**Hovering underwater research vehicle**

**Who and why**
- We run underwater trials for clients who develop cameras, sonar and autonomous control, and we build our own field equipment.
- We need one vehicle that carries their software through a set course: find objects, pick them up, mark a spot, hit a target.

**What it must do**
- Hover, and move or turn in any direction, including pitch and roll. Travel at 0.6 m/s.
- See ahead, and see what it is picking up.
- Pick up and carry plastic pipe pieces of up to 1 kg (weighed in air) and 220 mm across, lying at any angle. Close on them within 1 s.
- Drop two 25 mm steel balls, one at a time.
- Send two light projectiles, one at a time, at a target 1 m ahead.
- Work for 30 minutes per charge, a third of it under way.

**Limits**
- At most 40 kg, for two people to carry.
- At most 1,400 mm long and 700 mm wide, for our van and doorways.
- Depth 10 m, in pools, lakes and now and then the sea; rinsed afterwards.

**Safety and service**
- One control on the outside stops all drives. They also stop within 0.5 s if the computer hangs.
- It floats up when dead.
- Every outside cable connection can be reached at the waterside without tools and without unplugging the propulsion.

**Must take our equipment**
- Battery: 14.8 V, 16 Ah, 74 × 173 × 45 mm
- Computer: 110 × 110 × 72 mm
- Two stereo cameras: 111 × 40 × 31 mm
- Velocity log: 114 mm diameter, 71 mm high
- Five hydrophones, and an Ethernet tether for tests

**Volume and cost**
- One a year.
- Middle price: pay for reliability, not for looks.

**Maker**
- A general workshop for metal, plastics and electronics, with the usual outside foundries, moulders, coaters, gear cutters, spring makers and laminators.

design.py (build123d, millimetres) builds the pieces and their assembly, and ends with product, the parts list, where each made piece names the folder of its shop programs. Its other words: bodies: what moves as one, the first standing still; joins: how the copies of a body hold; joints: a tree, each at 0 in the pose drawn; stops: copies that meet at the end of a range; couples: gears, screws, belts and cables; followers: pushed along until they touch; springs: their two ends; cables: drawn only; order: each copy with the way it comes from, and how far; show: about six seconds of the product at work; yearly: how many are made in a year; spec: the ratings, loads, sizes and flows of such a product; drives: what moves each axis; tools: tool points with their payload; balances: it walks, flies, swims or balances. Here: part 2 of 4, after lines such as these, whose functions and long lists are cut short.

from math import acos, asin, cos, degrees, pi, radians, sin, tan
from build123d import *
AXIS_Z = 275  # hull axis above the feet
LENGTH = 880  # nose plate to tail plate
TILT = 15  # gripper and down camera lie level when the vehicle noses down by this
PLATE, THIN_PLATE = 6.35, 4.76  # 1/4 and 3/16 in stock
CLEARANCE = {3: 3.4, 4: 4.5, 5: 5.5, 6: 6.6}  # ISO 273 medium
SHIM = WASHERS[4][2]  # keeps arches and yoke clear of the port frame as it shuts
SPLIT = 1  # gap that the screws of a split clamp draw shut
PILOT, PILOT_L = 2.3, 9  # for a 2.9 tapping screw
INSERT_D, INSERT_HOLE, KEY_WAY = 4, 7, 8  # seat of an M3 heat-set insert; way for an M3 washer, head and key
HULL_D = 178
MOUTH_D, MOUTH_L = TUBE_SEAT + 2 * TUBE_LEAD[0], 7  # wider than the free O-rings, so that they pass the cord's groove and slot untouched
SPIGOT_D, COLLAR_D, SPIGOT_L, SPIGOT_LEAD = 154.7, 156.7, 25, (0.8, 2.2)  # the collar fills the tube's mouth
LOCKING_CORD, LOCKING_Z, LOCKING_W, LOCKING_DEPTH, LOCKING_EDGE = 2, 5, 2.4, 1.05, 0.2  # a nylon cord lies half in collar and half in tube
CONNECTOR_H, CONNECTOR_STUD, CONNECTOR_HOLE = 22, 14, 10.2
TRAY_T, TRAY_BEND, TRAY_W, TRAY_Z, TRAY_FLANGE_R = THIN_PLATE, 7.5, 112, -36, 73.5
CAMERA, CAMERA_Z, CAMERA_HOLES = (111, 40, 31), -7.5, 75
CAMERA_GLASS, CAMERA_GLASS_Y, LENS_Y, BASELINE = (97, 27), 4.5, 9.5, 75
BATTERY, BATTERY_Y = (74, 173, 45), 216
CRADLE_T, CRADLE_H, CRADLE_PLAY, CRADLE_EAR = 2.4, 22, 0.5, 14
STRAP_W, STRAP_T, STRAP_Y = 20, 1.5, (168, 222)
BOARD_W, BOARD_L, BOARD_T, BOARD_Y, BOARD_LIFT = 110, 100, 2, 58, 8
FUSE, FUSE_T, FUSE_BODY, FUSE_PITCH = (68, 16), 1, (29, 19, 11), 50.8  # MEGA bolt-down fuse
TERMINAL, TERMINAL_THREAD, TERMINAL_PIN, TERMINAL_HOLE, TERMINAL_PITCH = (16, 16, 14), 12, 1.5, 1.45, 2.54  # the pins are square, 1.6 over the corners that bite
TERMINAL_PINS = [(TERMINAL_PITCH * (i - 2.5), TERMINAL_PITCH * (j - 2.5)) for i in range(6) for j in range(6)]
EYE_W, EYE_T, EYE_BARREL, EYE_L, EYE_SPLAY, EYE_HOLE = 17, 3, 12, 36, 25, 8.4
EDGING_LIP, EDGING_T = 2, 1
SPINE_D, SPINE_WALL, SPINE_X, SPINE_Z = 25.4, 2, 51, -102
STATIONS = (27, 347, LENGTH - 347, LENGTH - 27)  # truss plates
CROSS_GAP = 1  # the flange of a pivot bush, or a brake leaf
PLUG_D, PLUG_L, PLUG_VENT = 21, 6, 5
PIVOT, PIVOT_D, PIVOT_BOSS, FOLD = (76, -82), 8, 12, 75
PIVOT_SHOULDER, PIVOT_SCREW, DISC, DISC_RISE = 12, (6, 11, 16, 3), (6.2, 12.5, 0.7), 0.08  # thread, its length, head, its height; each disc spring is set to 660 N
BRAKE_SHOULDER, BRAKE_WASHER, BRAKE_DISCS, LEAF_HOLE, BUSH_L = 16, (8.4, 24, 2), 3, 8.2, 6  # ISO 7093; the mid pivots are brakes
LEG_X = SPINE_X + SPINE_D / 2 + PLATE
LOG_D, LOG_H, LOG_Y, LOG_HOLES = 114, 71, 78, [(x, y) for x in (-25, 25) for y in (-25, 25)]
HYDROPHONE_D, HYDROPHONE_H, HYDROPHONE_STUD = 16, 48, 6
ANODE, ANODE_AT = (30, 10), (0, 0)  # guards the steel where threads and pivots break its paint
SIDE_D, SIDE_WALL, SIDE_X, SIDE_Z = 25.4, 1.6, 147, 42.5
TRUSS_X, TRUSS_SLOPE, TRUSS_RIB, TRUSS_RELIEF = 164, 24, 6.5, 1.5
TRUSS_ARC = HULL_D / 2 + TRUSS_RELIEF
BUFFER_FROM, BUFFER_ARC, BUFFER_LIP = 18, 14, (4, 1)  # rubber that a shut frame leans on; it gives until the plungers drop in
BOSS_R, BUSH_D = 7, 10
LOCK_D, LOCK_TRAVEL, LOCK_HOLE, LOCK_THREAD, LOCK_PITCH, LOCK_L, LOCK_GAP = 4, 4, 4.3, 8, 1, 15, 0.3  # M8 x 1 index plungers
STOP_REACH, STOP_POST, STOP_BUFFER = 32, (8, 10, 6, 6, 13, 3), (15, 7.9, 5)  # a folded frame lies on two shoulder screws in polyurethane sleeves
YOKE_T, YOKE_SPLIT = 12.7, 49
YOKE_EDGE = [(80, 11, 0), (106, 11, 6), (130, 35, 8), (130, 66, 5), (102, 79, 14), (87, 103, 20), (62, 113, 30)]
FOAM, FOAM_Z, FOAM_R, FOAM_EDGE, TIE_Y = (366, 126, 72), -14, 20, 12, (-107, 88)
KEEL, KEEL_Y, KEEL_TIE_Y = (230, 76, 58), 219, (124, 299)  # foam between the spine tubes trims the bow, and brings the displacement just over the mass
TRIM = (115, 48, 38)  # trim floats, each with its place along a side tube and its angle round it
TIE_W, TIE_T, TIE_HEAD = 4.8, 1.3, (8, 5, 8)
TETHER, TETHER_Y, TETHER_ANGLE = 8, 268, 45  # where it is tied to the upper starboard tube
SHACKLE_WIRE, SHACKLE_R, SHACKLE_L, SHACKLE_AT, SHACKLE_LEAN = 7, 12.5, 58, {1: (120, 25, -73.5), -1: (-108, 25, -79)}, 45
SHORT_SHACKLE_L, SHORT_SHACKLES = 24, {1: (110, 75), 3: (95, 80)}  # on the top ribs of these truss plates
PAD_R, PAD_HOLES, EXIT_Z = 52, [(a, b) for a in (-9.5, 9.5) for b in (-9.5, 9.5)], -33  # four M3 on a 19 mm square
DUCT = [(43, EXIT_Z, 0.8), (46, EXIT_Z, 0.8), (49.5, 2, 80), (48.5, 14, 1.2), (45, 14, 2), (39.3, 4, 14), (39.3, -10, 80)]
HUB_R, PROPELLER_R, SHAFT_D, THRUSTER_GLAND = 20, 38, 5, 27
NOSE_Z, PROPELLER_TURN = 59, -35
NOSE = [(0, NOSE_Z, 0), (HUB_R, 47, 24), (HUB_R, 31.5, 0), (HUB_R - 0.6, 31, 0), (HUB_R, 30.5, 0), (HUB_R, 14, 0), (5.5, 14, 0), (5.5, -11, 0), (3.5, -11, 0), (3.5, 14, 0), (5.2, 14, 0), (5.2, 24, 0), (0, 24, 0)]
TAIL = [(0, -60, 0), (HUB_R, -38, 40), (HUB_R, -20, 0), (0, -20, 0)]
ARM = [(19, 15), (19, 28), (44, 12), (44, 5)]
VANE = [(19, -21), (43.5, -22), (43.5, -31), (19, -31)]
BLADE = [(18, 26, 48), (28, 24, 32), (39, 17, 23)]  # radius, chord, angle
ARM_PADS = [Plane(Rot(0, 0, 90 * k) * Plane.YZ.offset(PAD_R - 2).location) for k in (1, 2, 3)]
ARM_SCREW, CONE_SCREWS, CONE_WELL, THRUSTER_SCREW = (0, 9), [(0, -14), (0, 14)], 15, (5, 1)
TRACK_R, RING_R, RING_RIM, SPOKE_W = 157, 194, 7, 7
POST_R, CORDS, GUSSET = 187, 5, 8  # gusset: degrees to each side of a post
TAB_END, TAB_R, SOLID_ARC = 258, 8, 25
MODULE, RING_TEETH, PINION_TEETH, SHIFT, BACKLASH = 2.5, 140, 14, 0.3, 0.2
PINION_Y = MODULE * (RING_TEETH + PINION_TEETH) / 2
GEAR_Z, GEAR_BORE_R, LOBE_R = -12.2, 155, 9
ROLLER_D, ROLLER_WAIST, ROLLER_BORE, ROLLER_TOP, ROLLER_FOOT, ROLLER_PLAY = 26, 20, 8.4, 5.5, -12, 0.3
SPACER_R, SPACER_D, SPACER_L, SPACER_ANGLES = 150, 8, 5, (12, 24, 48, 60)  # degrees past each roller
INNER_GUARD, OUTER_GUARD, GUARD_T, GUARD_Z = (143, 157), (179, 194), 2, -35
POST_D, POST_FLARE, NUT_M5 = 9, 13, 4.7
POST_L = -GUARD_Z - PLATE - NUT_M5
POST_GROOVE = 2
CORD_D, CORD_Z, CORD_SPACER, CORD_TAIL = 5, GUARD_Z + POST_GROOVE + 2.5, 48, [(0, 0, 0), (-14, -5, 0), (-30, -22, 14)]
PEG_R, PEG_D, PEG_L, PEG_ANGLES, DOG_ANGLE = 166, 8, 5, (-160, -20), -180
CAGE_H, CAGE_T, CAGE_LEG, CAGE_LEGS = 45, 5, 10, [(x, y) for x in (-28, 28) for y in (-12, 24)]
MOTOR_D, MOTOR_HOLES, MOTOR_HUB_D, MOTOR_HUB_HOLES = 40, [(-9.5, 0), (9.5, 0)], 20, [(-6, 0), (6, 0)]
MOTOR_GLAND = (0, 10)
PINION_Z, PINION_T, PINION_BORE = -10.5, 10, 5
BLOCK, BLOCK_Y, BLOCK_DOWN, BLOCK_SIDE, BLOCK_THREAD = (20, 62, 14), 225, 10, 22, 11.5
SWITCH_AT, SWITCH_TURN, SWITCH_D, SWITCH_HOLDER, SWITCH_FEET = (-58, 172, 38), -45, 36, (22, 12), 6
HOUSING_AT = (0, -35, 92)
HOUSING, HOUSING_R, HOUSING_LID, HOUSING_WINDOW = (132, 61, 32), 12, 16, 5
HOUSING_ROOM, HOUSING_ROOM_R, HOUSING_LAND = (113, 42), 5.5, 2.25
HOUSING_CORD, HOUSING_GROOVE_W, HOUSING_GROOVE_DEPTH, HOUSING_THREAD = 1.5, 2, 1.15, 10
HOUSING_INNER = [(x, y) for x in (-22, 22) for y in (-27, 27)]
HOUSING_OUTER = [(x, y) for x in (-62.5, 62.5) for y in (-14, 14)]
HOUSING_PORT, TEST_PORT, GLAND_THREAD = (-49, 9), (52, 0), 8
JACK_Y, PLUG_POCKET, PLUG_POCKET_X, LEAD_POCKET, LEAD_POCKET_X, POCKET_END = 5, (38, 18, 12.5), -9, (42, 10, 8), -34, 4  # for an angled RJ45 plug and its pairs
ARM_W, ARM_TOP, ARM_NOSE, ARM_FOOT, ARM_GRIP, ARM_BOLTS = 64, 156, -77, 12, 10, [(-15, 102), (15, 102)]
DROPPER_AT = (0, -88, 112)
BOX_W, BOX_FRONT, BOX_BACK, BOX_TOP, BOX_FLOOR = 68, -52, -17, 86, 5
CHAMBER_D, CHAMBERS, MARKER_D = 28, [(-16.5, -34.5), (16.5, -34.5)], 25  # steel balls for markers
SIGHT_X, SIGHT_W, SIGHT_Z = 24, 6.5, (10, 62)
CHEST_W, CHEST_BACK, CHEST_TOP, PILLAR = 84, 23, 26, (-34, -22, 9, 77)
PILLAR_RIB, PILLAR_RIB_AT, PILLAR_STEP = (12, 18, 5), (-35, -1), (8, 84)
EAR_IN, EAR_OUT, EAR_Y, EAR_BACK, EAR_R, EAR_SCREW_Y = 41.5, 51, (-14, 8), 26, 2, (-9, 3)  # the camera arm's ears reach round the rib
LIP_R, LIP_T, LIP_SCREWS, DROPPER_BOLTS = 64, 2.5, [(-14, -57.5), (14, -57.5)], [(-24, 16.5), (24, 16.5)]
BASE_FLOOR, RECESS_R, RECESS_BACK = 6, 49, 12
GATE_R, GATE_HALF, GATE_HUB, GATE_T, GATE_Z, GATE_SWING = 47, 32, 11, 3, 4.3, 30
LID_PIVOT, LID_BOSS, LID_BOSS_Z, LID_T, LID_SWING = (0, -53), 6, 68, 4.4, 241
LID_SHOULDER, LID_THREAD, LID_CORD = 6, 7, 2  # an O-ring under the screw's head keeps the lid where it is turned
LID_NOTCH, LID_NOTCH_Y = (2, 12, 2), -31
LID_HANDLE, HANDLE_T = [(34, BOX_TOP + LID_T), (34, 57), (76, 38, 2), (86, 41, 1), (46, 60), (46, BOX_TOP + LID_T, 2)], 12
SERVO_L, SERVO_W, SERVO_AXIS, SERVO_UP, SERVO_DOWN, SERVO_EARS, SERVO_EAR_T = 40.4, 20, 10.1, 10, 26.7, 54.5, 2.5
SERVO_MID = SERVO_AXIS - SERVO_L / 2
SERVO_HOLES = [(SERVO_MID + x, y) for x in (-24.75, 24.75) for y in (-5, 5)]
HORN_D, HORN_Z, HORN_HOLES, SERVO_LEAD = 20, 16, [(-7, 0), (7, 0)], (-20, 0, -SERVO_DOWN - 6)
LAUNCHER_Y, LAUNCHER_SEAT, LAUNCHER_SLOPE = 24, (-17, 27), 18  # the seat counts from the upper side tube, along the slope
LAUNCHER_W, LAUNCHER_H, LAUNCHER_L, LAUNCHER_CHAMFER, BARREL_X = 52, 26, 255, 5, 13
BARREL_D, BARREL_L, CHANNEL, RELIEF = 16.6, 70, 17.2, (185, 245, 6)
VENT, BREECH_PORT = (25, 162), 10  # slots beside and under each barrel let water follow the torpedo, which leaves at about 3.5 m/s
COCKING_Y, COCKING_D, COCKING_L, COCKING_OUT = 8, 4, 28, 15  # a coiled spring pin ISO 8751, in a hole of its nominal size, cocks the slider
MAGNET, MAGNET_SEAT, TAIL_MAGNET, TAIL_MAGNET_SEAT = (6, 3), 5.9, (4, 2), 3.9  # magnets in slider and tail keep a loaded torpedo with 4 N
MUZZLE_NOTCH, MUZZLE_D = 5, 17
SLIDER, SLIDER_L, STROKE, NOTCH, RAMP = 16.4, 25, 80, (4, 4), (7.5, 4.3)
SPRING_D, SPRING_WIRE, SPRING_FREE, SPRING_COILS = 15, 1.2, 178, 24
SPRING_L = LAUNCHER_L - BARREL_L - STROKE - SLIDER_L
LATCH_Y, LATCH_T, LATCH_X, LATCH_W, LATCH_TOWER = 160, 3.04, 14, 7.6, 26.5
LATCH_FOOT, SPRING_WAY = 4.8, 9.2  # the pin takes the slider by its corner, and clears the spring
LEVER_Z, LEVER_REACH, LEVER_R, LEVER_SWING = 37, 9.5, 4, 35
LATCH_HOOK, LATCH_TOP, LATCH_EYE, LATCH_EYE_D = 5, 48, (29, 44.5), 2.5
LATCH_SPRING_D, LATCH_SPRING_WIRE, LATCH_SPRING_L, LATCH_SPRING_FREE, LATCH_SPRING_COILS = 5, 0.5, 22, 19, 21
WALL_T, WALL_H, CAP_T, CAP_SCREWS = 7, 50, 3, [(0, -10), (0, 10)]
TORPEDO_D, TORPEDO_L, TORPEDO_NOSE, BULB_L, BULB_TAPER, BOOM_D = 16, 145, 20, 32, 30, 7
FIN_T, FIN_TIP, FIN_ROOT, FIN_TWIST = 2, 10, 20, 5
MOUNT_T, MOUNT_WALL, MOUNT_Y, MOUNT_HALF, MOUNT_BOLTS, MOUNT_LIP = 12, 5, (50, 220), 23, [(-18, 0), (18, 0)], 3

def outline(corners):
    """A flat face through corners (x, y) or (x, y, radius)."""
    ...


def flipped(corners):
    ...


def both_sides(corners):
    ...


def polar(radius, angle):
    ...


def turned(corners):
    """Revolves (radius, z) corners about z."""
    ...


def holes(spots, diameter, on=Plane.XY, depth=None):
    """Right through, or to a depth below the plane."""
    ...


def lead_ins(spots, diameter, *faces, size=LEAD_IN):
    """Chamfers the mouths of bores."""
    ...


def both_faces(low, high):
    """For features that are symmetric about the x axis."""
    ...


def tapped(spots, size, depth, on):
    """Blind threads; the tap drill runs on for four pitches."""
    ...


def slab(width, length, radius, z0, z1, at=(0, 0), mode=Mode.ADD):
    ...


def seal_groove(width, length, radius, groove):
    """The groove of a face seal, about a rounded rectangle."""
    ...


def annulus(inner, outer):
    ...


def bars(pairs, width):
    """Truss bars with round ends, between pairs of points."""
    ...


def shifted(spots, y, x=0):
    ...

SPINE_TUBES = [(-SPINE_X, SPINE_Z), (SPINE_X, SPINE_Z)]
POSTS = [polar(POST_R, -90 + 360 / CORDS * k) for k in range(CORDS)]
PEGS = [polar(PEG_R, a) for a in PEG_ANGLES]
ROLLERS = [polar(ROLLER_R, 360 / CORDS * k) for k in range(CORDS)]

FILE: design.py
SPACERS = [polar(SPACER_R, 360 / CORDS * k + a) for k in range(CORDS) for a in SPACER_ANGLES]
DOG = polar(PEG_R, DOG_ANGLE)
BLOCK_X = LEG_X - BLOCK[0] / 2
BLOCK_SCREWS = [(x, BLOCK_Y + y) for x in (-BLOCK_X, BLOCK_X) for y in (-BLOCK_DOWN, BLOCK_DOWN)]
SWITCH_SCREWS = [tuple(p + a for p, a in zip(SWITCH_AT, polar(x, SWITCH_TURN))) for x in (-SWITCH_FEET, SWITCH_FEET)]


def gear(teeth, shift):
    """A 20 degree involute outline, with a tooth on x."""
    pitch, involute = MODULE * teeth / 2, lambda angle: tan(angle) - angle
    base, tip, root = pitch * cos(radians(20)), pitch + MODULE * (1 + shift), pitch - MODULE * (1.25 - shift)
    half = (MODULE * (pi / 2 + 2 * shift * tan(radians(20))) - BACKLASH) / (2 * pitch) + involute(radians(20))
    flank = lambda radius, turn, side: polar(radius, turn + side * degrees(half - involute(acos(min(base / radius, 1)))))
    start, edges = max(base, root), []
    for turn in (360 / teeth * k for k in range(teeth)):
        for side in (-1, 1):
            edges.append(Edge.make_three_point_arc(*[flank(r, turn, side) for r in (start, (start + tip) / 2, tip)]))
            if start > root:
                edges.append(Edge.make_line(flank(root, turn, side), flank(start, turn, side)))
        edges.append(Edge.make_line(flank(tip, turn, -1), flank(tip, turn, 1)))
        edges.append(Edge.make_line(flank(root, turn, 1), flank(root, turn + 360 / teeth, -1)))
    with BuildSketch() as face:
        add(Face(Wire(edges)))
    return face.sketch


def make_gripper_plate():
    inner, outer = TRACK_R + RING_RIM / 2, RING_R - RING_RIM / 2
    turns = [-90 + 360 / CORDS * k for k in range(CORDS)]
    with BuildSketch() as windows:
        add(annulus(TRACK_R + RING_RIM, RING_R - RING_RIM))
        add(bars([(polar(inner, a + 36), polar(outer, a + 36)) for a in turns], SPOKE_W), mode=Mode.SUBTRACT)
        add(bars([(polar(inner, a + side * GUSSET), polar(outer, a + side * 2)) for a in turns for side in (-1, 1)], SPOKE_W), mode=Mode.SUBTRACT)
        add(outline([(0, 0), polar(TAB_END, 90 - SOLID_ARC), polar(TAB_END, 90 + SOLID_ARC)]), mode=Mode.SUBTRACT)
        with Locations(*POSTS, *PEGS):
            Circle(BOSS_R, mode=Mode.SUBTRACT)
        offset(amount=-2)
        offset(amount=2)
    with BuildPart() as plate:
        with BuildSketch():
            Circle(RING_R)
            add(outline(both_sides([(LEG_X, TRACK_R), (LEG_X, TAB_END, TAB_R), (LEG_X - BLOCK[0] - 2, TAB_END, TAB_R), (30, PINION_Y + 33, 10)])))
            Circle(TRACK_R, mode=Mode.SUBTRACT)
            add(windows.sketch, mode=Mode.SUBTRACT)
        extrude(amount=-PLATE)
        holes([(0, PINION_Y)], MOTOR_HUB_D + 8)
        holes(POSTS + BLOCK_SCREWS, CLEARANCE[5])
        holes(PEGS + shifted(CAGE_LEGS, PINION_Y), CLEARANCE[4])
        holes(SWITCH_SCREWS, CLEARANCE[3])
    return plate.part


def make_ring_gear():
    with BuildSketch() as opening:
        Circle(GEAR_BORE_R)
        with Locations(*ROLLERS, *SPACERS):
            Circle(LOBE_R, mode=Mode.SUBTRACT)
        offset(amount=-LOBE_R)
        offset(amount=LOBE_R)
    with BuildPart() as ring:
        extrude(gear(RING_TEETH, -SHIFT), -PLATE)
        extrude(opening.sketch, -PLATE, mode=Mode.SUBTRACT)
        holes(ROLLERS, 6)
        holes(SPACERS, 3)
        holes([DOG], CLEARANCE[4])
    return ring.part


def make_pinion():
    with BuildPart() as pinion:  # polyurethane spares teeth and motor the shock of fast closing
        extrude(gear(PINION_TEETH, SHIFT), -PINION_T)
        holes([(0, 0)], PINION_BORE)
        holes(MOTOR_HUB_HOLES, CLEARANCE[3])
    return pinion.part


def make_roller():
    flange, waist, bore = ROLLER_D / 2, ROLLER_WAIST / 2, ROLLER_BORE / 2
    upper, lower = ROLLER_PLAY, -PLATE - ROLLER_PLAY
    with BuildPart() as roller:
        turned([(bore, ROLLER_FOOT), (flange - 1, ROLLER_FOOT), (flange, ROLLER_FOOT + 1), (flange, lower), (waist, lower), (waist, upper),
                (flange, upper), (flange, ROLLER_TOP - 1), (flange - 1, ROLLER_TOP), (bore, ROLLER_TOP)])
    return roller.part


def make_cord_post():
    bore, flare, low = CLEARANCE[5] / 2, POST_FLARE / 2, POST_GROOVE
    with BuildPart() as post:
        turned([(bore, 0), (flare, 0), (flare, low), (POST_D / 2, low), (POST_D / 2, low + CORD_D), (flare, low + CORD_D),
                (flare, low + 2 * CORD_D), (POST_D / 2, low + 2 * CORD_D + 2), (POST_D / 2, POST_L), (bore, POST_L)])
    return post.part


def sleeve(outside, bore, length):
    with BuildPart() as piece:
        turned([(bore / 2, 0), (outside / 2, 0), (outside / 2, length - 0.3), (outside / 2 - 0.3, length), (bore / 2, length)])
    return piece.part


def make_guard_spacer():
    return sleeve(SPACER_D, CLEARANCE[3], SPACER_L)


def make_stop_peg():
    return sleeve(PEG_D, 4, PEG_L)


def make_stop_buffer():
    return sleeve(*STOP_BUFFER)  # on the ring's dog, and on the frames' stop posts


def make_outer_guard():
    with BuildPart() as guard:
        extrude(annulus(*OUTER_GUARD), GUARD_T)
        holes(POSTS, CLEARANCE[5])
    return guard.part


def make_inner_guard():
    with BuildPart() as guard:  # keeps the cords out of the teeth
        extrude(annulus(*INNER_GUARD), GUARD_T)
        holes(SPACERS, CLEARANCE[3])
    return guard.part


def make_motor_cage():
    (left, front), (right, back) = CAGE_LEGS[0], CAGE_LEGS[-1]
    with BuildPart() as cage:
        slab(right - left + CAGE_LEG, back - front + CAGE_LEG + 4, 3, CAGE_H - CAGE_T, CAGE_H, at=(0, (front + back) / 2 - 2))
        for spot in CAGE_LEGS:
            slab(CAGE_LEG, CAGE_LEG, 3, 0, CAGE_H - CAGE_T, at=spot)
        holes(CAGE_LEGS, CLEARANCE[4])
        holes(MOTOR_HOLES, CLEARANCE[3])
        holes([MOTOR_GLAND], 9)  # way for the motor's lead
    return cage.part


def make_strut_block():
    width, length, height = BLOCK
    with BuildPart() as block:
        slab(width, length, 0, 0, height)
        holes([(0, -BLOCK_DOWN), (0, BLOCK_DOWN)], 5)
        tapped([(-BLOCK_SIDE, height / 2), (BLOCK_SIDE, height / 2)], 5, BLOCK_THREAD, Plane.YZ.offset(width / 2))
    return block.part


def make_switch_holder():
    stem, thick = SWITCH_HOLDER
    with BuildPart() as holder:
        with BuildSketch():
            Circle(SWITCH_D / 2 + 3)
            Rectangle(stem, SWITCH_AT[2], align=(Align.CENTER, Align.MAX))
            Rectangle(10, SWITCH_D / 2 + 4, align=(Align.CENTER, Align.MIN))
            Circle(SWITCH_D / 2 + 0.15, mode=Mode.SUBTRACT)
        extrude(amount=thick / 2, both=True)
        lead_ins([(0, 0)], SWITCH_D + 0.3, *both_faces(-thick / 2, thick / 2))
        holes([(-SWITCH_FEET, 0), (SWITCH_FEET, 0)], INSERT_D, Plane.XZ.offset(SWITCH_AT[2]), INSERT_HOLE)
        holes([(0, 0)], CLEARANCE[3], Plane.ZX.offset(SWITCH_D), SWITCH_D)
    return holder.part


# ---------------------------------------------------------------- down camera and dropper

HOUSING_SEAL = (HOUSING_ROOM[0] + 2 * HOUSING_LAND, HOUSING_ROOM[1] + 2 * HOUSING_LAND, HOUSING_ROOM_R + HOUSING_LAND)
HOUSING_SCREWS = HOUSING_INNER + HOUSING_OUTER
CAMERA_SCREWS = both_sides([(CAMERA_HOLES / 2, 0)])
HOUSING_TOP = (Pos(HOUSING_AT) * Rot(-TILT, 0, 0) * Pos(0, 0, HOUSING[2] + HOUSING_LID))
YOKE_BACK = STATIONS[0] + PLATE / 2 + SHIM + YOKE_T
ARM_SEAT = DROPPER_AT[2] + CHEST_TOP
DROPPER_SERVO_Z = GATE_Z + HORN_Z
EAR_SCREWS = both_sides([((EAR_IN + EAR_OUT) / 2, y) for y in EAR_SCREW_Y])
CHEST = [(BOX_W / 2, BOX_BACK - 12), (CHEST_W / 2, BOX_BACK - 4, 4), (CHEST_W / 2, CHEST_BACK, 4)]


def make_camera_housing():
    width, depth, height = HOUSING
    with BuildPart() as housing:
        slab(width, depth, HOUSING_R, 0, height)
        slab(*HOUSING_ROOM, HOUSING_ROOM_R, 0, height, mode=Mode.SUBTRACT)
        for face in both_faces(0, height):
            extrude(face * seal_groove(*HOUSING_SEAL, HOUSING_GROOVE_W), -HOUSING_GROOVE_DEPTH, mode=Mode.SUBTRACT)
            tapped(HOUSING_SCREWS, 3, HOUSING_THREAD, face)
    return housing.part


def make_housing_lid():
    with BuildPart() as lid:
        slab(*HOUSING[:2], HOUSING_R, 0, HOUSING_LID)
        holes(HOUSING_SCREWS, CLEARANCE[3])
        slab(*PLUG_POCKET[:2], POCKET_END, 0, PLUG_POCKET[2], at=(PLUG_POCKET_X, JACK_Y), mode=Mode.SUBTRACT)
        slab(*LEAD_POCKET[:2], POCKET_END, 0, LEAD_POCKET[2], at=(LEAD_POCKET_X, HOUSING_PORT[1]), mode=Mode.SUBTRACT)
        holes(CAMERA_SCREWS, CLEARANCE[4])
        holes([HOUSING_PORT, TEST_PORT], GLAND_THREAD)
    return lid.part


def make_housing_window():
    with BuildPart() as window:
        slab(HOUSING[0] + 3, HOUSING[1] + 3, HOUSING_R + 1.5, 0, HOUSING_WINDOW)
        holes(HOUSING_SCREWS, CLEARANCE[3])
    return window.part


def make_camera_arm():
    on_lid = lambda y: tuple((HOUSING_TOP * Pos(0, y, 0)).position)[1:]
    yoke_top, foot = YOKE_EDGE[-1][1] + 0.3, ARM_BOLTS[0][1] - 9
    side = [(YOKE_BACK, foot), (YOKE_BACK + ARM_FOOT, foot, 3), (YOKE_BACK + ARM_FOOT, 140, 14), (12, ARM_TOP, 40), (ARM_NOSE, ARM_TOP, 2), (ARM_NOSE, ARM_SEAT),
            (ARM_NOSE + 16, ARM_SEAT), on_lid(-HOUSING[1] / 2 - 3), on_lid(HOUSING[1] / 2 + 3), (YOKE_BACK - YOKE_T, yoke_top), (YOKE_BACK, yoke_top)]
    nose = ARM_NOSE - DROPPER_AT[1]
    ear = [(0, nose), (EAR_IN, nose), (EAR_IN, EAR_Y[0], EAR_R), (EAR_OUT, EAR_Y[0], EAR_R), (EAR_OUT, EAR_BACK, EAR_R), (0, EAR_BACK)]
    with BuildPart() as arm:
        extrude(Plane.YZ * outline(side), ARM_W / 2, both=True)
        for corners in (ear, flipped(ear)):
            extrude(Pos(*DROPPER_AT[:2], ARM_SEAT) * outline(corners), ARM_TOP - ARM_SEAT, dir=(0, 0, 1))
        holes(shifted(EAR_SCREWS, DROPPER_AT[1]), CLEARANCE[3])
        holes(ARM_BOLTS, CLEARANCE[4], Plane.XZ.offset(-YOKE_BACK), ARM_FOOT)
        holes(shifted(DROPPER_BOLTS, DROPPER_AT[1]), CLEARANCE[4])
        holes(HOUSING_INNER, CLEARANCE[3], Plane(HOUSING_TOP).offset(ARM_GRIP), ARM_GRIP + 1)
        holes(HOUSING_INNER, KEY_WAY, Plane(HOUSING_TOP).offset(ARM_GRIP + 30), 30)
    return arm.part


def dropper_plan():
    """The outline that the dropper's body and base share."""
    with BuildSketch() as plan:
        add(outline(both_sides([(BOX_W / 2, -LIP_R), (*CHEST[0], 4), *CHEST[1:]])))
        Circle(LIP_R, mode=Mode.INTERSECT)
    return plan.sketch


def make_dropper_body():
    left, right, back, top = PILLAR
    ledge = DROPPER_SERVO_Z - SERVO_EAR_T
    with BuildPart() as body:
        extrude(Plane.XY.offset(BOX_FLOOR) * dropper_plan(), LIP_T)
        extrude(Plane.XY.offset(BOX_FLOOR) * outline(both_sides(CHEST)), CHEST_TOP - BOX_FLOOR)
        slab(BOX_W, BOX_BACK - BOX_FRONT, 0, BOX_FLOOR, BOX_TOP, at=(0, (BOX_BACK + BOX_FRONT) / 2))
        slab(right - left, back - BOX_BACK + 3, 3, CHEST_TOP, top, at=((left + right) / 2 + 0.5, (back + BOX_BACK - 3) / 2))
        slab(*PILLAR_RIB, CHEST_TOP, top, at=PILLAR_RIB_AT)
        slab(PILLAR_STEP[0], back - BOX_BACK, 0, top, PILLAR_STEP[1], at=(right - PILLAR_STEP[0] / 2, (back + BOX_BACK) / 2 - PILLAR_RIB[2] / 2))
        slab(2 * EAR_OUT, EAR_Y[1] - EAR_Y[0], EAR_R, BOX_FLOOR, CHEST_TOP, at=(0, sum(EAR_Y) / 2))
        holes(EAR_SCREWS, INSERT_D, Plane.XY.offset(CHEST_TOP), INSERT_HOLE + 1)
        with Locations((*LID_PIVOT, LID_BOSS_Z)):
            Sphere(LID_BOSS)
            Cylinder(LID_BOSS, BOX_TOP - LID_BOSS_Z, align=(Align.CENTER, Align.CENTER, Align.MIN))
        holes(CHAMBERS, CHAMBER_D)
        lead_ins(CHAMBERS, CHAMBER_D, Plane.XY.offset(BOX_TOP))
        for x in (-SIGHT_X, SIGHT_X):
            slab(SIGHT_W, 12, 0, *SIGHT_Z, at=(x, BOX_FRONT + 6), mode=Mode.SUBTRACT)
        slab(SERVO_L + 0.6, SERVO_W + 0.6, 0, BOX_FLOOR, CHEST_TOP, at=(-SERVO_MID, 0), mode=Mode.SUBTRACT)
        slab(SERVO_EARS + 3, SERVO_W + 0.6, 0, ledge, CHEST_TOP, at=(-SERVO_MID, 0), mode=Mode.SUBTRACT)
        holes(flipped(SERVO_HOLES), PILOT, Plane.XY.offset(ledge), PILOT_L)
        holes([LID_PIVOT], INSERT_D, Plane.XY.offset(BOX_TOP), LID_THREAD + 2)
        holes(LIP_SCREWS, CLEARANCE[3])
        holes(DROPPER_BOLTS, CLEARANCE[4])
    return body.part


def gate_recess():
    with BuildSketch() as recess:
        Circle(RECESS_R)
        with Locations((0, RECESS_BACK)):
            Rectangle(3 * RECESS_R, RECESS_BACK + 36, align=(Align.CENTER, Align.MAX))
            Rectangle(3 * RECESS_R, 2 * RECESS_R, align=(Align.CENTER, Align.MAX), mode=Mode.INTERSECT)
    return recess.sketch


def make_dropper_base():
    with BuildPart() as base:
        extrude(Plane.XY.offset(-BASE_FLOOR) * dropper_plan(), BASE_FLOOR + BOX_FLOOR)
        extrude(gate_recess(), BOX_FLOOR, mode=Mode.SUBTRACT)
        holes(CHAMBERS, CHAMBER_D)
        holes([(0, 0)], HORN_D + 2)
        holes(LIP_SCREWS, CLEARANCE[3])
        holes(DROPPER_BOLTS, CLEARANCE[4])
    return base.part


def make_dropper_gate():
    with BuildPart() as gate:  # a sector under both markers; a swing either way lets one fall
        with BuildSketch():
            add(outline([(0, GATE_HUB / 2), polar(2 * GATE_R, -90 - GATE_HALF), polar(2 * GATE_R, -90 + GATE_HALF)]))
            Circle(GATE_R, mode=Mode.INTERSECT)
            Circle(GATE_HUB)
        extrude(amount=-GATE_T)
        holes(HORN_HOLES, CLEARANCE[3])
    return gate.part


def make_dropper_lid():
    with BuildPart() as lid:
        slab(BOX_W, BOX_BACK - BOX_FRONT, 0, BOX_TOP, BOX_TOP + LID_T, at=(0, (BOX_BACK + BOX_FRONT) / 2))
        with Locations((*LID_PIVOT, BOX_TOP)):
            Cylinder(LID_BOSS, LID_T, align=(Align.CENTER, Align.CENTER, Align.MIN))
        extrude(Plane.XZ.offset(-BOX_BACK) * outline(LID_HANDLE), HANDLE_T)
        holes([LID_PIVOT], 4.3)
        slab(*LID_NOTCH[:2], 0, BOX_TOP, BOX_TOP + LID_NOTCH[2], at=((LID_NOTCH[0] - BOX_W) / 2, LID_NOTCH_Y), mode=Mode.SUBTRACT)
    return lid.part


# ---------------------------------------------------------------- launcher

BARRELS = [(-BARREL_X, 0), (BARREL_X, 0)]
LAUNCH_SERVO_Y = LATCH_Y - LATCH_T / 2 - HORN_Z
LAUNCHER_SECTION = both_sides([(LAUNCHER_W / 2, -LAUNCHER_H / 2, 2), (LAUNCHER_W / 2, LAUNCHER_H / 2 - LAUNCHER_CHAMFER), (LAUNCHER_W / 2 - LAUNCHER_CHAMFER, LAUNCHER_H / 2)])
NOTCH_Y = LATCH_Y - BARREL_L - STROKE + LATCH_T / 2 - NOTCH[0] / 2
TORPEDO = [(0, 0), (TORPEDO_D / 2, 0), (TORPEDO_D / 2, FIN_TIP), (BOOM_D / 2, FIN_ROOT), (BOOM_D / 2, TORPEDO_L - BULB_L - BULB_TAPER, 40), (TORPEDO_D / 2, TORPEDO_L - BULB_L, 40),
           (TORPEDO_D / 2, TORPEDO_L - TORPEDO_NOSE / 2, 30), (2, TORPEDO_L), (0, TORPEDO_L)]
LATCH_SPRING_Z = LEVER_Z + LEVER_R - LATCH_SPRING_L
MOUNT_R = SIDE_D / 2 + MOUNT_WALL


def make_launcher_body():
    across, wall = lambda y: Plane.XZ.offset(-y), LAUNCH_SERVO_Y - WALL_T
    with BuildPart() as body:
        extrude(Plane.XZ * outline(LAUNCHER_SECTION), -LAUNCHER_L)
        extrude(Plane.YZ * outline([(wall - LATCH_TOWER, 0), (LATCH_Y + 6, 0), (LATCH_Y + 6, LATCH_TOWER), (wall, LATCH_TOWER)]), LAUNCHER_W / 2 - 2, both=True)
        slab(2 * LATCH_EYE[0] + 7, 8, 0, LATCH_SPRING_Z - 4, LATCH_SPRING_Z, at=(0, LATCH_Y))
        slab(SERVO_EARS + 6, WALL_T, 0, LAUNCHER_H / 2 - 3, WALL_H, at=(SERVO_MID, LAUNCH_SERVO_Y - WALL_T / 2))
        slab(SERVO_L + 0.6, WALL_T, 0, LEVER_Z - SERVO_W / 2 - 0.3, WALL_H, at=(SERVO_MID, LAUNCH_SERVO_Y - WALL_T / 2), mode=Mode.SUBTRACT)
        holes(shifted(SERVO_HOLES, LEVER_Z), PILOT, across(wall), WALL_T)
        holes(BARRELS, BARREL_D, Plane.XZ, BARREL_L)
        lead_ins(BARRELS, BARREL_D, Plane.XZ)
        with BuildSketch(across(BARREL_L)), Locations(*BARRELS):
            Rectangle(CHANNEL, CHANNEL)
        extrude(amount=BARREL_L - LAUNCHER_L, mode=Mode.SUBTRACT)
        for side in (-1, 1):
            slab(LATCH_W + 0.5, LATCH_T + 0.5, 0, 0, LATCH_TOWER, at=(side * (LATCH_X + LATCH_W / 2), LATCH_Y), mode=Mode.SUBTRACT)
            for start, end in (VENT, RELIEF[:2]):
                slab(LAUNCHER_W / 2 - BARREL_X, end - start, 0, -RELIEF[2] / 2, RELIEF[2] / 2, at=(side * (LAUNCHER_W / 2 + BARREL_X) / 2, (start + end) / 2), mode=Mode.SUBTRACT)
            slab(BREECH_PORT, BARREL_L - VENT[0], 0, -LAUNCHER_H / 2, 0, at=(side * BARREL_X, (BARREL_L + VENT[0]) / 2), mode=Mode.SUBTRACT)
        holes([(-LATCH_EYE[0], LATCH_Y), (LATCH_EYE[0], LATCH_Y)], 2)
        for y in (0, LAUNCHER_L - PILOT_L):
            holes(CAP_SCREWS, PILOT, across(y), PILOT_L)
        holes([(0, y) for y in MOUNT_Y], CLEARANCE[3])
    return body.part


def make_launcher_cap():
    with BuildPart() as cap:  # seats both springs
        extrude(outline(LAUNCHER_SECTION), CAP_T)
        holes(CAP_SCREWS, 3.2)
        holes(BARRELS, 8)
    return cap.part

def make_muzzle_plate():
    with BuildPart() as plate:
        slab(LAUNCHER_W, LAUNCHER_H - 2 * MUZZLE_NOTCH, 0, 0, CAP_T)
        slab(LAUNCHER_W - 2 * MUZZLE_NOTCH, LAUNCHER_H, 0, 0, CAP_T)
        holes(CAP_SCREWS, 3.2)
        holes(BARRELS, MUZZLE_D)
    return plate.part


def make_slider():
    half = SLIDER / 2
    with BuildPart() as slider:  # its corners stop at the round barrel; its ramp lifts the pin as it is cocked
        extrude(Plane.YZ * outline([(0, -half), (SLIDER_L, -half), (SLIDER_L, half - RAMP[1]), (SLIDER_L - RAMP[0], half), (0, half)]), half, both=True)
        slab(SLIDER, NOTCH[0], 0, half - NOTCH[1], half, at=(0, NOTCH_Y), mode=Mode.SUBTRACT)
        holes([(COCKING_Y, 0)], COCKING_D, Plane.YZ)
        holes([(0, 0)], MAGNET_SEAT, Plane.XZ, MAGNET[1])
    return slider.part


def make_latch_pin():
    under, outer = LEVER_Z + LEVER_R, LATCH_X + LATCH_W
    with BuildPart() as pin:
        extrude(outline([(LATCH_X, LATCH_FOOT), (outer, LATCH_FOOT), (outer, under, 1), (LATCH_EYE[0] + 3.5, under, 1), (LATCH_EYE[0] + 3.5, LATCH_TOP, 3),
                         (LATCH_HOOK, LATCH_TOP, 2), (LATCH_HOOK, under, 0.5), (LATCH_X, under, 0.5)]), LATCH_T / 2, both=True)
        holes([(BARREL_X, 0)], 2 * SPRING_WAY)
        holes([LATCH_EYE], LATCH_EYE_D)
    return pin.part


def make_launcher_lever():
    with BuildPart() as lever:  # lifts one pin or the other
        with BuildSketch():
            SlotCenterToCenter(2 * LEVER_REACH, 2 * LEVER_R)
        extrude(amount=LATCH_T)
        holes(HORN_HOLES, CLEARANCE[3])
    return lever.part


def coil(outside, wire, length):
    with BuildPart() as spring:
        extrude(annulus(outside / 2 - wire, outside / 2), length)
    return spring.part


def make_launch_spring():
    return coil(SPRING_D, SPRING_WIRE, SPRING_L)


def make_latch_spring():
    return coil(LATCH_SPRING_D, LATCH_SPRING_WIRE, LATCH_SPRING_L)


def make_torpedo():
    """Its bulk lies ahead and its fins on a boom, all within the barrel: the centre of mass is a calibre ahead of the centre of pressure."""
    with BuildPart() as torpedo:  # 97% as dense as water
        turned(TORPEDO)
        holes([(0, 0)], TAIL_MAGNET_SEAT, Plane.XY.offset(TAIL_MAGNET[1]), TAIL_MAGNET[1])
        for k in range(4):  # four slots wind round the tail, and leave four swept fins that steady and spin it
            floor = Plane(origin=(*polar(BOOM_D / 2, 90 * k), FIN_ROOT / 2), x_dir=(0, 0, 1), z_dir=(*polar(1, 90 * k), 0))
            with BuildSketch(floor):
                Rectangle(FIN_ROOT, TORPEDO_D)
                Rectangle(2 * FIN_ROOT, FIN_T, rotation=FIN_TWIST, mode=Mode.SUBTRACT)
            extrude(amount=TORPEDO_D / 2, mode=Mode.SUBTRACT)
    return torpedo.part


def make_launcher_mount():
    """Half a clamp on the upper side tube, with a saddle for the launcher."""
    seat, foot, (x, z) = LAUNCHER_W / 2 + 0.2, LAUNCHER_W / 2 + MOUNT_LIP, LAUNCHER_SEAT
    saddle = [(foot, -MOUNT_LIP), (foot, MOUNT_LIP), (seat, MOUNT_LIP), (seat, 0)]
    body = [(-MOUNT_R, 0), (-MOUNT_R, -MOUNT_HALF, 8), (-SPLIT / 2, -MOUNT_HALF), (-SPLIT / 2, z - MOUNT_LIP)]
    with BuildPart() as mount:
        extrude(outline(shifted(both_sides(saddle), z, x) + body), MOUNT_T / 2, both=True)
        holes([(0, 0)], SIDE_D)
        holes(MOUNT_BOLTS, INSERT_D, Plane.YZ.offset(-SPLIT / 2), INSERT_HOLE)
        holes([(-x, 0)], INSERT_D, Plane(origin=(0, z, 0), x_dir=(-1, 0, 0), z_dir=(0, 1, 0)), INSERT_HOLE)
    return mount.part


def make_mount_cap():
    with BuildPart() as cap:
        slab(MOUNT_R - SPLIT / 2, 2 * MOUNT_HALF, 1, -MOUNT_T / 2, MOUNT_T / 2, at=((MOUNT_R + SPLIT / 2) / 2, 0))
        holes([(0, 0)], SIDE_D)
        holes(MOUNT_BOLTS, CLEARANCE[3], Plane.YZ)
    return cap.part


# ---------------------------------------------------------------- bought units

def make_thruster_body():
    with BuildPart() as body:
        with BuildSketch(Plane.XZ):
            for corners in (DUCT, NOSE, TAIL):
                add(outline(corners))
        revolve(axis=Axis.Z)
        for k in range(4):
            extrude(Plane.XZ.rotated((0, 0, 90 * k)) * outline(ARM), 2.2, both=True)
            extrude(Plane.XZ.rotated((0, 0, 90 * k + 45)) * outline(VANE), 1.5, both=True)
        with BuildSketch(Plane.YZ.offset(PAD_R)):
            RectangleRounded(28, 28, 5)
        extrude(amount=-8)
        holes(PAD_HOLES, 3, Plane.YZ.offset(PAD_R), 6)
        for face in ARM_PADS:
            with BuildSketch(face), Locations((0, 6)):
                RectangleRounded(11, 14, 2)
            extrude(amount=-3)
            holes([ARM_SCREW], THRUSTER_SCREW[0], face, THRUSTER_SCREW[1])
        holes(CONE_SCREWS, 6, Plane.XY.offset(NOSE_Z), CONE_WELL)
    return body.part


def make_thruster_screw():
    across, high = THRUSTER_SCREW
    with BuildPart() as head:
        turned([(0, 0), (across / 2 - 0.1, 0), (across / 2 - 0.1, high), (0, high)])
        socket(2, high, 0.7 * high)
    return head.part


def make_thruster_stator():
    with BuildPart() as stator:  # nine wound arms, potted
        with BuildSketch():
            Circle(7)
            with PolarLocations(9, 9):
                Rectangle(6, 4)
            Circle(5.5, mode=Mode.SUBTRACT)
        extrude(amount=9, both=True)
    return stator.part


def make_thruster_bearing():
    with BuildPart() as bearing:
        turned([(SHAFT_D / 2, 1), (4.5, 1), (4.5, 0), (3.5, 0), (3.5, -5), (SHAFT_D / 2, -5)])
    return bearing.part


def make_thruster_rotor():
    shaft = SHAFT_D / 2 - 0.03
    with BuildPart() as rotor:  # bell with twelve magnets, shaft and collar
        turned([(0, -16), (17, -16), (17, 12), (14.5, 12), (14.5, -12.1), (shaft, -12.1), (shaft, 15.1), (4.8, 15.1), (4.8, 21), (0, 21)])
        with PolarLocations(13.8, 12):
            Box(2, 5, 18)
    return rotor.part


def propeller(hand):
    with BuildPart() as blade:
        for radius, chord, angle in BLADE:
            with BuildSketch(Plane.YZ.offset(radius)), Locations((0, -6)):
                Rectangle(chord, 1.4, rotation=hand * angle)
        loft()
        Cylinder(PROPELLER_R, 60, mode=Mode.INTERSECT)
    with BuildPart() as screw:
        with PolarLocations(0, 3, PROPELLER_TURN):
            add(blade.part)
        turned([(0, -18), (HUB_R, -18), (HUB_R, 12), (0, 12)])
        holes([(0, 0)], 34, Plane.XY.offset(12), 28)
    return screw.part


def make_right_propeller():
    return propeller(1)


def make_left_propeller():
    return propeller(-1)


def make_gripper_motor():
    with BuildPart() as motor:  # base and potted stator; z = 0 is its mounting face
        turned([(0, 0), (MOTOR_D / 2, 0), (MOTOR_D / 2, -15), (14, -15), (14, -32), (3, -32), (3, -10), (0, -10)])
        holes(MOTOR_HOLES, 3, depth=7)
    return motor.part


def make_gripper_rotor():
    hub = PINION_Z - CAGE_H + CAGE_T
    with BuildPart() as rotor:
        turned([(0, -11), (2.97, -11), (2.97, -32.2), (14.5, -32.2), (14.5, -15.7), (MOTOR_D / 2 - 0.5, -15.7), (MOTOR_D / 2 - 0.5, -37), (MOTOR_HUB_D / 2, -37),
                (MOTOR_HUB_D / 2, hub), (PINION_BORE / 2 - 0.03, hub), (PINION_BORE / 2 - 0.03, hub - 7), (0, hub - 7)])
        holes(MOTOR_HUB_HOLES, 3, Plane.XY.offset(hub + 8), 8)
    return rotor.part


def make_servo_case():
    with BuildPart() as case:
        slab(SERVO_L, SERVO_W, 1, -SERVO_DOWN, SERVO_UP, at=(SERVO_MID, 0))
        slab(SERVO_EARS, SERVO_W, 1.5, 0, SERVO_EAR_T, at=(SERVO_MID, 0))
        turned([(0, SERVO_UP), (6.5, SERVO_UP), (6.5, SERVO_UP + 1.6), (0, SERVO_UP + 1.6)])
        with Locations(SERVO_LEAD):
            Cylinder(4, 6, align=(Align.CENTER, Align.CENTER, Align.MIN))
        holes([(0, 0)], 6, Plane.XY.offset(SERVO_UP + 2), 6)
        holes(SERVO_HOLES, 4.4)
    return case.part


def make_servo_horn():
    with BuildPart() as horn:
        turned([(0, SERVO_UP - 3.9), (2.97, SERVO_UP - 3.9), (2.97, HORN_Z - 4), (HORN_D / 2, HORN_Z - 4), (HORN_D / 2, HORN_Z), (0, HORN_Z)])
        holes(HORN_HOLES, 3)
    return horn.part


def make_stereo_camera():
    with BuildPart() as camera:
        slab(*CAMERA[:2], 6, -CAMERA[2], 0)
        slab(*CAMERA_GLASS, 4, -1.5, 0, at=(0, CAMERA_GLASS_Y), mode=Mode.SUBTRACT)
        holes([(-CAMERA_HOLES / 2, 0), (CAMERA_HOLES / 2, 0)], 4, Plane.XY.offset(8 - CAMERA[2]), 8)
    return camera.part


def make_camera_glass():
    with BuildPart() as glass:
        slab(*CAMERA_GLASS, 4, -1.5, 0, at=(0, CAMERA_GLASS_Y))
        holes([(-BASELINE / 2, LENS_Y), (BASELINE / 2, LENS_Y)], 8, depth=0.7)
        holes([(0, LENS_Y)], 12, depth=0.7)
        holes([(-BASELINE / 2, LENS_Y), (0, LENS_Y), (BASELINE / 2, LENS_Y)], 4.5, depth=1.1)
    return glass.part


def module(size, screws=(), thread=3, depth=7, fins=0):
    """A cased unit that stands on z = 0, with tapped holes in its floor."""
    with BuildPart() as case:
        slab(*size[:2], 2, 0, size[2])
        if fins:
            with Locations((0, 0, size[2])), GridLocations(size[0] / (fins + 1), 0, fins, 1):
                Box(size[0] / (fins + 1) / 2, size[1], size[2] / 3, mode=Mode.SUBTRACT)
        if screws:
            holes(screws, thread, Plane.XY.offset(depth), depth)
    return case.part


def make_velocity_log():
    with BuildPart() as log:
        turned([(0, 0), (LOG_D / 2, 0, 2), (LOG_D / 2, LOG_H - 20, 3), (22, LOG_H, 3), (0, LOG_H)])
        holes(LOG_HOLES, 5, Plane.XY.offset(10), 10)
    return log.part


def make_hydrophone():
    with BuildPart() as hydrophone:
        turned([(0, -HYDROPHONE_STUD), (3, -HYDROPHONE_STUD), (3, 0), (HYDROPHONE_D / 2, 0), (HYDROPHONE_D / 2, HYDROPHONE_H, 7), (0, HYDROPHONE_H)])
    return hydrophone.part


def make_anode():
    across, high = ANODE
    with BuildPart() as anode:
        turned([(0, -HYDROPHONE_STUD), (3, -HYDROPHONE_STUD), (3, 0), (across / 2, 0), (across / 2, high, 3), (0, high)])
    return anode.part


def make_stop_switch():
    with BuildPart() as switch:
        turned([(0, -16), (SWITCH_D / 2, -16, 2), (SWITCH_D / 2, 12), (3, 12), (3, 5), (5, 5), (5, 2), (0, 2)])
        holes([(0, 0)], 3, Plane.ZX.offset(SWITCH_D / 2), 8)
    return switch.part


def make_stop_knob():
    with BuildPart() as knob:  # carries the magnet
        turned([(0, 2.1), (4.9, 2.1), (4.9, 4.9), (2.97, 4.9), (2.97, 12.1), (SWITCH_D / 2 - 1, 12.1), (SWITCH_D / 2 - 1, 16, 0.5), (12, 16), (12, 28, 1), (2, 28), (2, 26), (0, 26)])
        holes([(0, 14.3)], 3)
    return knob.part


def bulkhead(top, diameter, size=10, stud=CONNECTOR_STUD):
    """A panel fitting; the O-ring under its hexagon is part of it"""
    with BuildPart() as fitting:
        with BuildSketch():
            RegularPolygon(8, 6, major_radius=False)
        extrude(amount=5)
        turned([(0, -stud), (size / 2, -stud), (size / 2, 0), (diameter / 2, 0), (diameter / 2, top, 1), (0, top)])
    return fitting.part


def make_main_switch():
    with BuildPart() as switch:
        add(bulkhead(9, 15))
        holes([(0, 0)], 6, Plane.XY.offset(9), 8)
    return switch.part


def make_main_knob():
    with BuildPart() as knob:
        turned([(0, 1.1), (2.97, 1.1), (2.97, 9.1), (9, 9.1), (9, 21, 2), (0, 21)])
    return knob.part


def make_terminal():
    with BuildPart() as terminal:
        slab(*TERMINAL[:2], 0, 0, TERMINAL[2])
        with Locations(*TERMINAL_PINS):
            Cylinder(TERMINAL_PIN / 2, BOARD_T + 1.5, align=(Align.CENTER, Align.CENTER, Align.MAX))
        holes([(0, 0)], 8, Plane.XY.offset(TERMINAL[2]), TERMINAL_THREAD)
    return terminal.part


def make_main_fuse():
    with BuildPart() as fuse:
        slab(*FUSE, 1, 0, FUSE_T)
        with Locations((0, 0, FUSE_T / 2)):
            Box(*FUSE_BODY)
        holes(both_sides([(FUSE_PITCH / 2, 0)]), EYE_HOLE)
    return fuse.part


def make_cable_eye():
    with BuildPart() as eye:
        slab(EYE_W, EYE_W + 4, 7, 0, EYE_T, at=(0, -2))
        with BuildSketch(Plane.XZ.offset(EYE_W / 2 + 2)), Locations((0, EYE_BARREL / 2)):
            Circle(EYE_BARREL / 2)
        extrude(amount=EYE_L - EYE_W / 2 - 2)
        Hole(EYE_HOLE / 2)
    return eye.part


def make_locking_cord():
    radius = (COLLAR_D + MOUTH_D) / 4
    with BuildPart() as cord:  # its tab stands in the tube's slot, on -x
        with BuildSketch(Plane.XZ), Locations((-radius, 0)):
            Circle(LOCKING_CORD / 2)
        revolve(axis=Axis.Z, revolution_arc=354)
        slab(8, 4, 0, -LOCKING_W / 2 + 0.1, LOCKING_W / 2 - 0.1, at=(-radius - 3, 0))
    return cord.part


def make_frame_buffer():
    reach, thick = BUFFER_LIP
    half = [(HULL_D / 2, PLATE / 2 + thick), (TRUSS_ARC + reach, PLATE / 2 + thick), (TRUSS_ARC + reach, PLATE / 2), (TRUSS_ARC, PLATE / 2)]
    with BuildPart() as channel:
        revolve(Plane.XZ * outline(half + [(r, -z) for r, z in reversed(half)]), Axis.Z, BUFFER_ARC)
    return channel.part


def magnet(diameter, length):
    with BuildPart() as disc:
        Cylinder(diameter / 2, length, align=(Align.CENTER, Align.CENTER, Align.MIN))
    return disc.part


def edging(width, length):
    """A rubber channel round a slot in a tray."""
    with BuildPart() as channel:
        slab(width, length, 4, -TRAY_T, 0)
        for z in (0, -TRAY_T - EDGING_T):
            slab(width + 2 * EDGING_LIP, length + 2 * EDGING_LIP, 4 + EDGING_LIP, z, z + EDGING_T)
        slab(width - 2 * EDGING_T, length - 2 * EDGING_T, 4 - EDGING_T, -TRAY_T - EDGING_T, EDGING_T, mode=Mode.SUBTRACT)
    return channel.part


def shackle(length):
    with BuildPart() as bow:
        with BuildLine():
            Line((-SHACKLE_R, length), (-SHACKLE_R, 0))
            ThreePointArc((-SHACKLE_R, 0), (0, -SHACKLE_R), (SHACKLE_R, 0))
            Line((SHACKLE_R, 0), (SHACKLE_R, length))
        with BuildSketch(Plane.XZ.offset(-length)), Locations((-SHACKLE_R, 0)):
            Circle(SHACKLE_WIRE / 2)
        sweep()
        with Locations(*[Location((x, length, 0), (0, 90, 0)) for x in (-SHACKLE_R, SHACKLE_R)]):
            Cylinder(6, SHACKLE_WIRE + 1)
        holes([(length, 0)], 6, Plane.YZ)
        holes([(length, 0)], 6.4, Plane.YZ.offset(2 * SHACKLE_R), 2 * SHACKLE_R)
    return bow.part


def make_long_shackle():
    return shackle(SHACKLE_L)


def make_short_shackle():
    return shackle(SHORT_SHACKLE_L)


def band(corners, inside, thick, width):
    """A strap drawn round an outline, at a distance from it."""
    with BuildPart() as strap:
        with BuildSketch():
            offset(outline(corners), inside + thick)
            add(offset(outline(corners), inside, mode=Mode.PRIVATE), mode=Mode.SUBTRACT)
        extrude(amount=width / 2, both=True)
    return strap.part


def cable_tie(centres):
    """Drawn tight round tubes and the rounded edges of a float."""
    with BuildPart() as tie:
        add(band(centres, SIDE_D / 2, TIE_T, TIE_W))
        with Locations((centres[-1][0], centres[-1][1] + SIDE_D / 2 + TIE_T / 2)):
            Box(*TIE_HEAD, align=(Align.CENTER, Align.MIN, Align.CENTER))
    return tie.part


def make_float_tie():
    x, z = TRUSS_X + FOAM[2] - SIDE_D / 2, FOAM[1] / 2 - SIDE_D / 2
    return cable_tie([(SIDE_X, SIDE_Z), (SIDE_X, -SIDE_Z), (TRUSS_X + SIDE_D / 2, FOAM_Z - z), (x, FOAM_Z - z), (x, FOAM_Z + z)])


def make_keel_tie():
    x, z = KEEL[1] / 2 - SPINE_D / 2, SPINE_Z + SPINE_D - KEEL[2]
    return cable_tie([SPINE_TUBES[0], (-x, z), (x, z), SPINE_TUBES[1]])


def make_trim_tie():
    x = TRIM[1] / 2 - SIDE_D / 2
    return cable_tie([(-x, TRIM[2]), (-x, SIDE_D), (0, 0), (x, SIDE_D), (x, TRIM[2])])


def make_tether_tie():
    apart = (SIDE_D + TETHER) / 2
    lean = degrees(asin((SIDE_D - TETHER) / 2 / apart))
    with BuildPart() as tie:
        with BuildSketch():
            for thick, mode in ((TIE_T, Mode.ADD), (0, Mode.SUBTRACT)):
                x, y = polar(TETHER / 2 + thick, lean)
                add(outline(both_sides([polar(SIDE_D / 2 + thick, lean), (x, apart + y)])), mode=mode)
                Circle(SIDE_D / 2 + thick, mode=mode)
                with Locations((0, apart)):
                    Circle(TETHER / 2 + thick, mode=mode)
        extrude(amount=TIE_W / 2, both=True)
        with Locations((0, apart + TETHER / 2 + TIE_T / 2)):
            Box(*TIE_HEAD, align=(Align.CENTER, Align.MIN, Align.CENTER))
    return tie.part


def make_battery_strap():
    return band(both_sides([(BATTERY[0] / 2 - 0.1, 0.1 - TRAY_T), (BATTERY[0] / 2 - 0.1, CRADLE_T + BATTERY[2] - 0.1)]), 0.1, STRAP_T, STRAP_W)


def make_plunger_body():
    with BuildPart() as body:  # z = 0 is the end of its thread
        turned([(0, 0), (LOCK_THREAD / 2 - 0.6, 0), (LOCK_THREAD / 2, 0.6), (LOCK_THREAD / 2, LOCK_L), (0, LOCK_L)])
        with BuildSketch(Plane.XY.offset(LOCK_L)):
            RegularPolygon(5, 6, major_radius=False)
        extrude(amount=5)
        Hole(LOCK_D / 2 + 0.03)
    return body.part


def make_plunger():
    pin, knob = LOCK_D / 2, LOCK_L + 5.3
    with BuildPart() as plunger:
        turned([(0, -LOCK_TRAVEL), (pin - 0.4, -LOCK_TRAVEL), (pin, 0.4 - LOCK_TRAVEL), (pin, knob), (5.5, knob), (5.5, knob + 6, 4), (9, knob + 10, 2), (9, knob + 17, 4), (0, knob + 17)])
    return plunger.part


def o_ring(bore, cord):
    with BuildPart() as ring:
        Torus((bore + cord) / 2, cord / 2)
    return ring.part


def laid_ring(width, length, radius, cord):
    """An O-ring as it lies in a rectangular groove."""
    with BuildSketch() as way:
        RectangleRounded(width, length, radius)
    with BuildPart() as ring:
        with BuildSketch(Plane.XZ), Locations((width / 2, 0)):
            Circle(cord / 2)
        sweep(path=way.sketch.wire())
    return ring.part


# ---------------------------------------------------------------- fasteners
# Screws in tapped metal and in inserts are set with removable thread-locker, but go in dry where they touch acrylic, which it crazes;
# all others have a locknut or cut their own thread.

CAP_HEADS = {3: (5.5, 3, 2.5), 4: (7, 4, 3), 5: (8.5, 5, 4), 6: (10, 6, 5), 8: (13, 8, 6)}  # ISO 4762: across, high, key
BUTTON_HEADS = {3: (5.7, 1.65, 2), 4: (7.6, 2.2, 2.5)}  # ISO 7380
NUTS = {3: (5.5, 2.4, 4), 4: (7, 3.2, 5), 5: (8, NUT_M5, 6.2), 6: (10, 5.2, 7), 8: (13, 4, 4), 10: (16, 5, 5)}  # ISO 4032, 4035 and 10511: flats, hexagon, with the insert


def socket(key, top, depth):
    with BuildSketch(Plane.XY.offset(top)) as hexagon:
        RegularPolygon(key / 2, 6, major_radius=False)
    extrude(hexagon.sketch, -depth, mode=Mode.SUBTRACT)


def cap_screw(size, length):
    head, high, key = CAP_HEADS[size]
    with BuildPart() as screw:
        turned([(0, -length), (size / 2, -length), (size / 2, 0), (head / 2, 0), (head / 2, 0.9 * high), (head / 2 - 0.1 * high, high), (0, high)])
        socket(key, high, 0.55 * high)
    return screw.part


def button_screw(size, length):
    head, high, key = BUTTON_HEADS[size]
    with BuildPart() as screw:
        turned([(0, -length), (size / 2, -length), (size / 2, 0), (head / 2, 0), (head / 2, 0.2 * high), (0.38 * head, 0.7 * high), (0.22 * head, high), (0, high)])
        socket(key, high, 0.6 * high)
    return screw.part


def make_vent_screw():
    with BuildPart() as screw:
        turned([(0, -PLUG_L), (1.9, -PLUG_L), (PLUG_VENT / 2, 0.6 - PLUG_L), (PLUG_VENT / 2, 0), (0, 0)])
        socket(2.5, 0, 2.3)
    return screw.part


def tapping_screw():
    with BuildPart() as screw:
        turned([(0, -9.5), (0.3, -9.5), (1.45, -7.2), (1.45, 0), (2.75, 0), (2.75, 1.4), (1.8, 2.4), (0, 2.4)])
    return screw.part


def shoulder_screw(shoulder, length, size, thread, head, high):
    """z = 0 is the shoulder's end."""
    with BuildPart() as screw:
        turned([(0, -thread), (size / 2, -thread), (size / 2, 0), (shoulder / 2 - 0.02, 0), (shoulder / 2 - 0.02, length), (head / 2, length),
                (head / 2, length + high - 0.5), (head / 2 - 0.5, length + high), (0, length + high)])
        socket(shoulder / 2, length + high, high)
    return screw.part


def spring_pin(size, length, wall=0.5, grip=0.1, lead=1.1, taper=0.2):
    """Closed by its hole; both ends are swaged to a lead-in."""
    bore, outside = size / 2 - wall, (size + grip) / 2
    with BuildPart() as pin:
        turned([(bore, 0), (outside - taper, 0), (outside, lead), (outside, length - lead), (outside - taper, length), (bore, length)])
    return pin.part


def nut(size, locking=True):
    flats, hexagon, high = NUTS[size]
    with BuildPart() as piece:
        with BuildSketch():
            RegularPolygon(flats / 2, 6, major_radius=False)
        extrude(amount=hexagon)
        if locking:
            turned([(0, hexagon), (0.47 * flats, hexagon), (0.4 * flats, high), (0, high)])
        Hole(size / 2)
    return piece.part


def washer(bore, outside, thick):
    with BuildPart() as piece:
        extrude(annulus(bore / 2, outside / 2), thick)
    return piece.part


def make_disc_spring():
    bore, outside, thick = DISC
    with BuildPart() as disc:  # as set; its free rise is 0.3
        turned([(outside / 2, 0), (outside / 2, thick), (bore / 2, thick + DISC_RISE), (bore / 2, DISC_RISE)])
    return disc.part


def heat_insert():
    with BuildPart() as piece:
        extrude(annulus(1.5, 2), -6)
    return piece.part


def standoff(length):
    with BuildPart() as piece:
        with BuildSketch():
            RegularPolygon(2.75, 6, major_radius=False)
        extrude(amount=length)
        turned([(0, -6), (1.5, -6), (1.5, 0), (0, 0)])
        holes([(0, 0)], 3, Plane.XY.offset(length), 6)
    return piece.part


def make_pivot_bush():
    bore = PIVOT_D / 2 + 0.02
    with BuildPart() as bush:
        turned([(bore, CROSS_GAP), (7.5, CROSS_GAP), (7.5, 0), (BUSH_D / 2, 0), (BUSH_D / 2, -4.5), (bore, -4.5)])
    return bush.part


def make_plain_bush():
    return washer(PIVOT_D + 0.04, BUSH_D, BUSH_L)


def make_marker():
    with BuildPart() as ball:
        Sphere(MARKER_D / 2)
    return ball.part


# ---------------------------------------------------------------- where each copy goes, and in what order

X, Y, Z = Vector(1, 0, 0), Vector(0, 1, 0), Vector(0, 0, 1)
HULL = Pos(0, 0, AXIS_Z)
AFT = Pos(0, LENGTH, 0) * Rot(0, 0, 180)  # turns the forward half into the aft half
ENDS, UNDER = (Location(), AFT), Rot(180, 0, 0)
WINGS = {1: "port frame", -1: "starboard frame"}
PLACES, PLACE_OF, BODIES, JOINS = {}, {}, {"hull": []}, []


def facing(origin, z, x):
    return Location(Plane(origin=origin, x_dir=x, z_dir=z))


def upright(y, side=1):
    """Across the vehicle at y, with x toward that side and y up."""
    return facing((0, y, 0), -side * Y, side * X)


def spots(frame, points, z=0, turn=Location()):
    return [frame * Pos(x, y, z) * turn for x, y in points]


def fit(piece, places, body="hull"):
    """Adds copies of a piece to a body, and gives their names."""
    names = []
    for place in places if isinstance(places, list) else [places]:
        PLACES.setdefault(piece, []).append(HULL * place)
        names.append(f"{piece}-{len(PLACES[piece])}")
        PLACE_OF[names[-1]] = place
    BODIES.setdefault(body, []).extend(names)
    return names


def copies(piece, shape):
    return [place * shape for place in PLACES[piece]]


def join(these, those, how):
    JOINS.extend([a, b, how] for a in these for b in those)


def point(frame, *at):
    return [round(v, 3) for v in (HULL * frame * Pos(*(at or (0, 0, 0)))).position]


def way(frame, direction=Z):
    return [round(v, 5) for v in (frame * Pos(direction)).position - frame.position]


def put(names, direction=None, travel=40):
    return [{"put": names} | ({} if direction is None else {"from": list(direction), "travel": travel})]


def drive(names, travel=30):
    """Screws, nuts and the like come in along their own axes."""
    by_way = {}
    for name in names:
        by_way.setdefault(tuple(way(PLACE_OF[name])), []).append(name)
    return [step for direction, group in by_way.items() for step in put(group, direction, travel)]


def group(name, steps, direction, travel):
    return [{"group": name, "steps": steps}] + put([f"@{name}"], direction, travel)


def inserts(host, places, body):
    names = fit("Insert", places, body)
    join(names, host, "press")  # knurled and melted in
    return drive(names, 10)


def taped(piece, place, host):
    """A small part on foam tape."""
    names = fit(piece, place)
    join(names, host, "glue")
    return drive(names, 15)
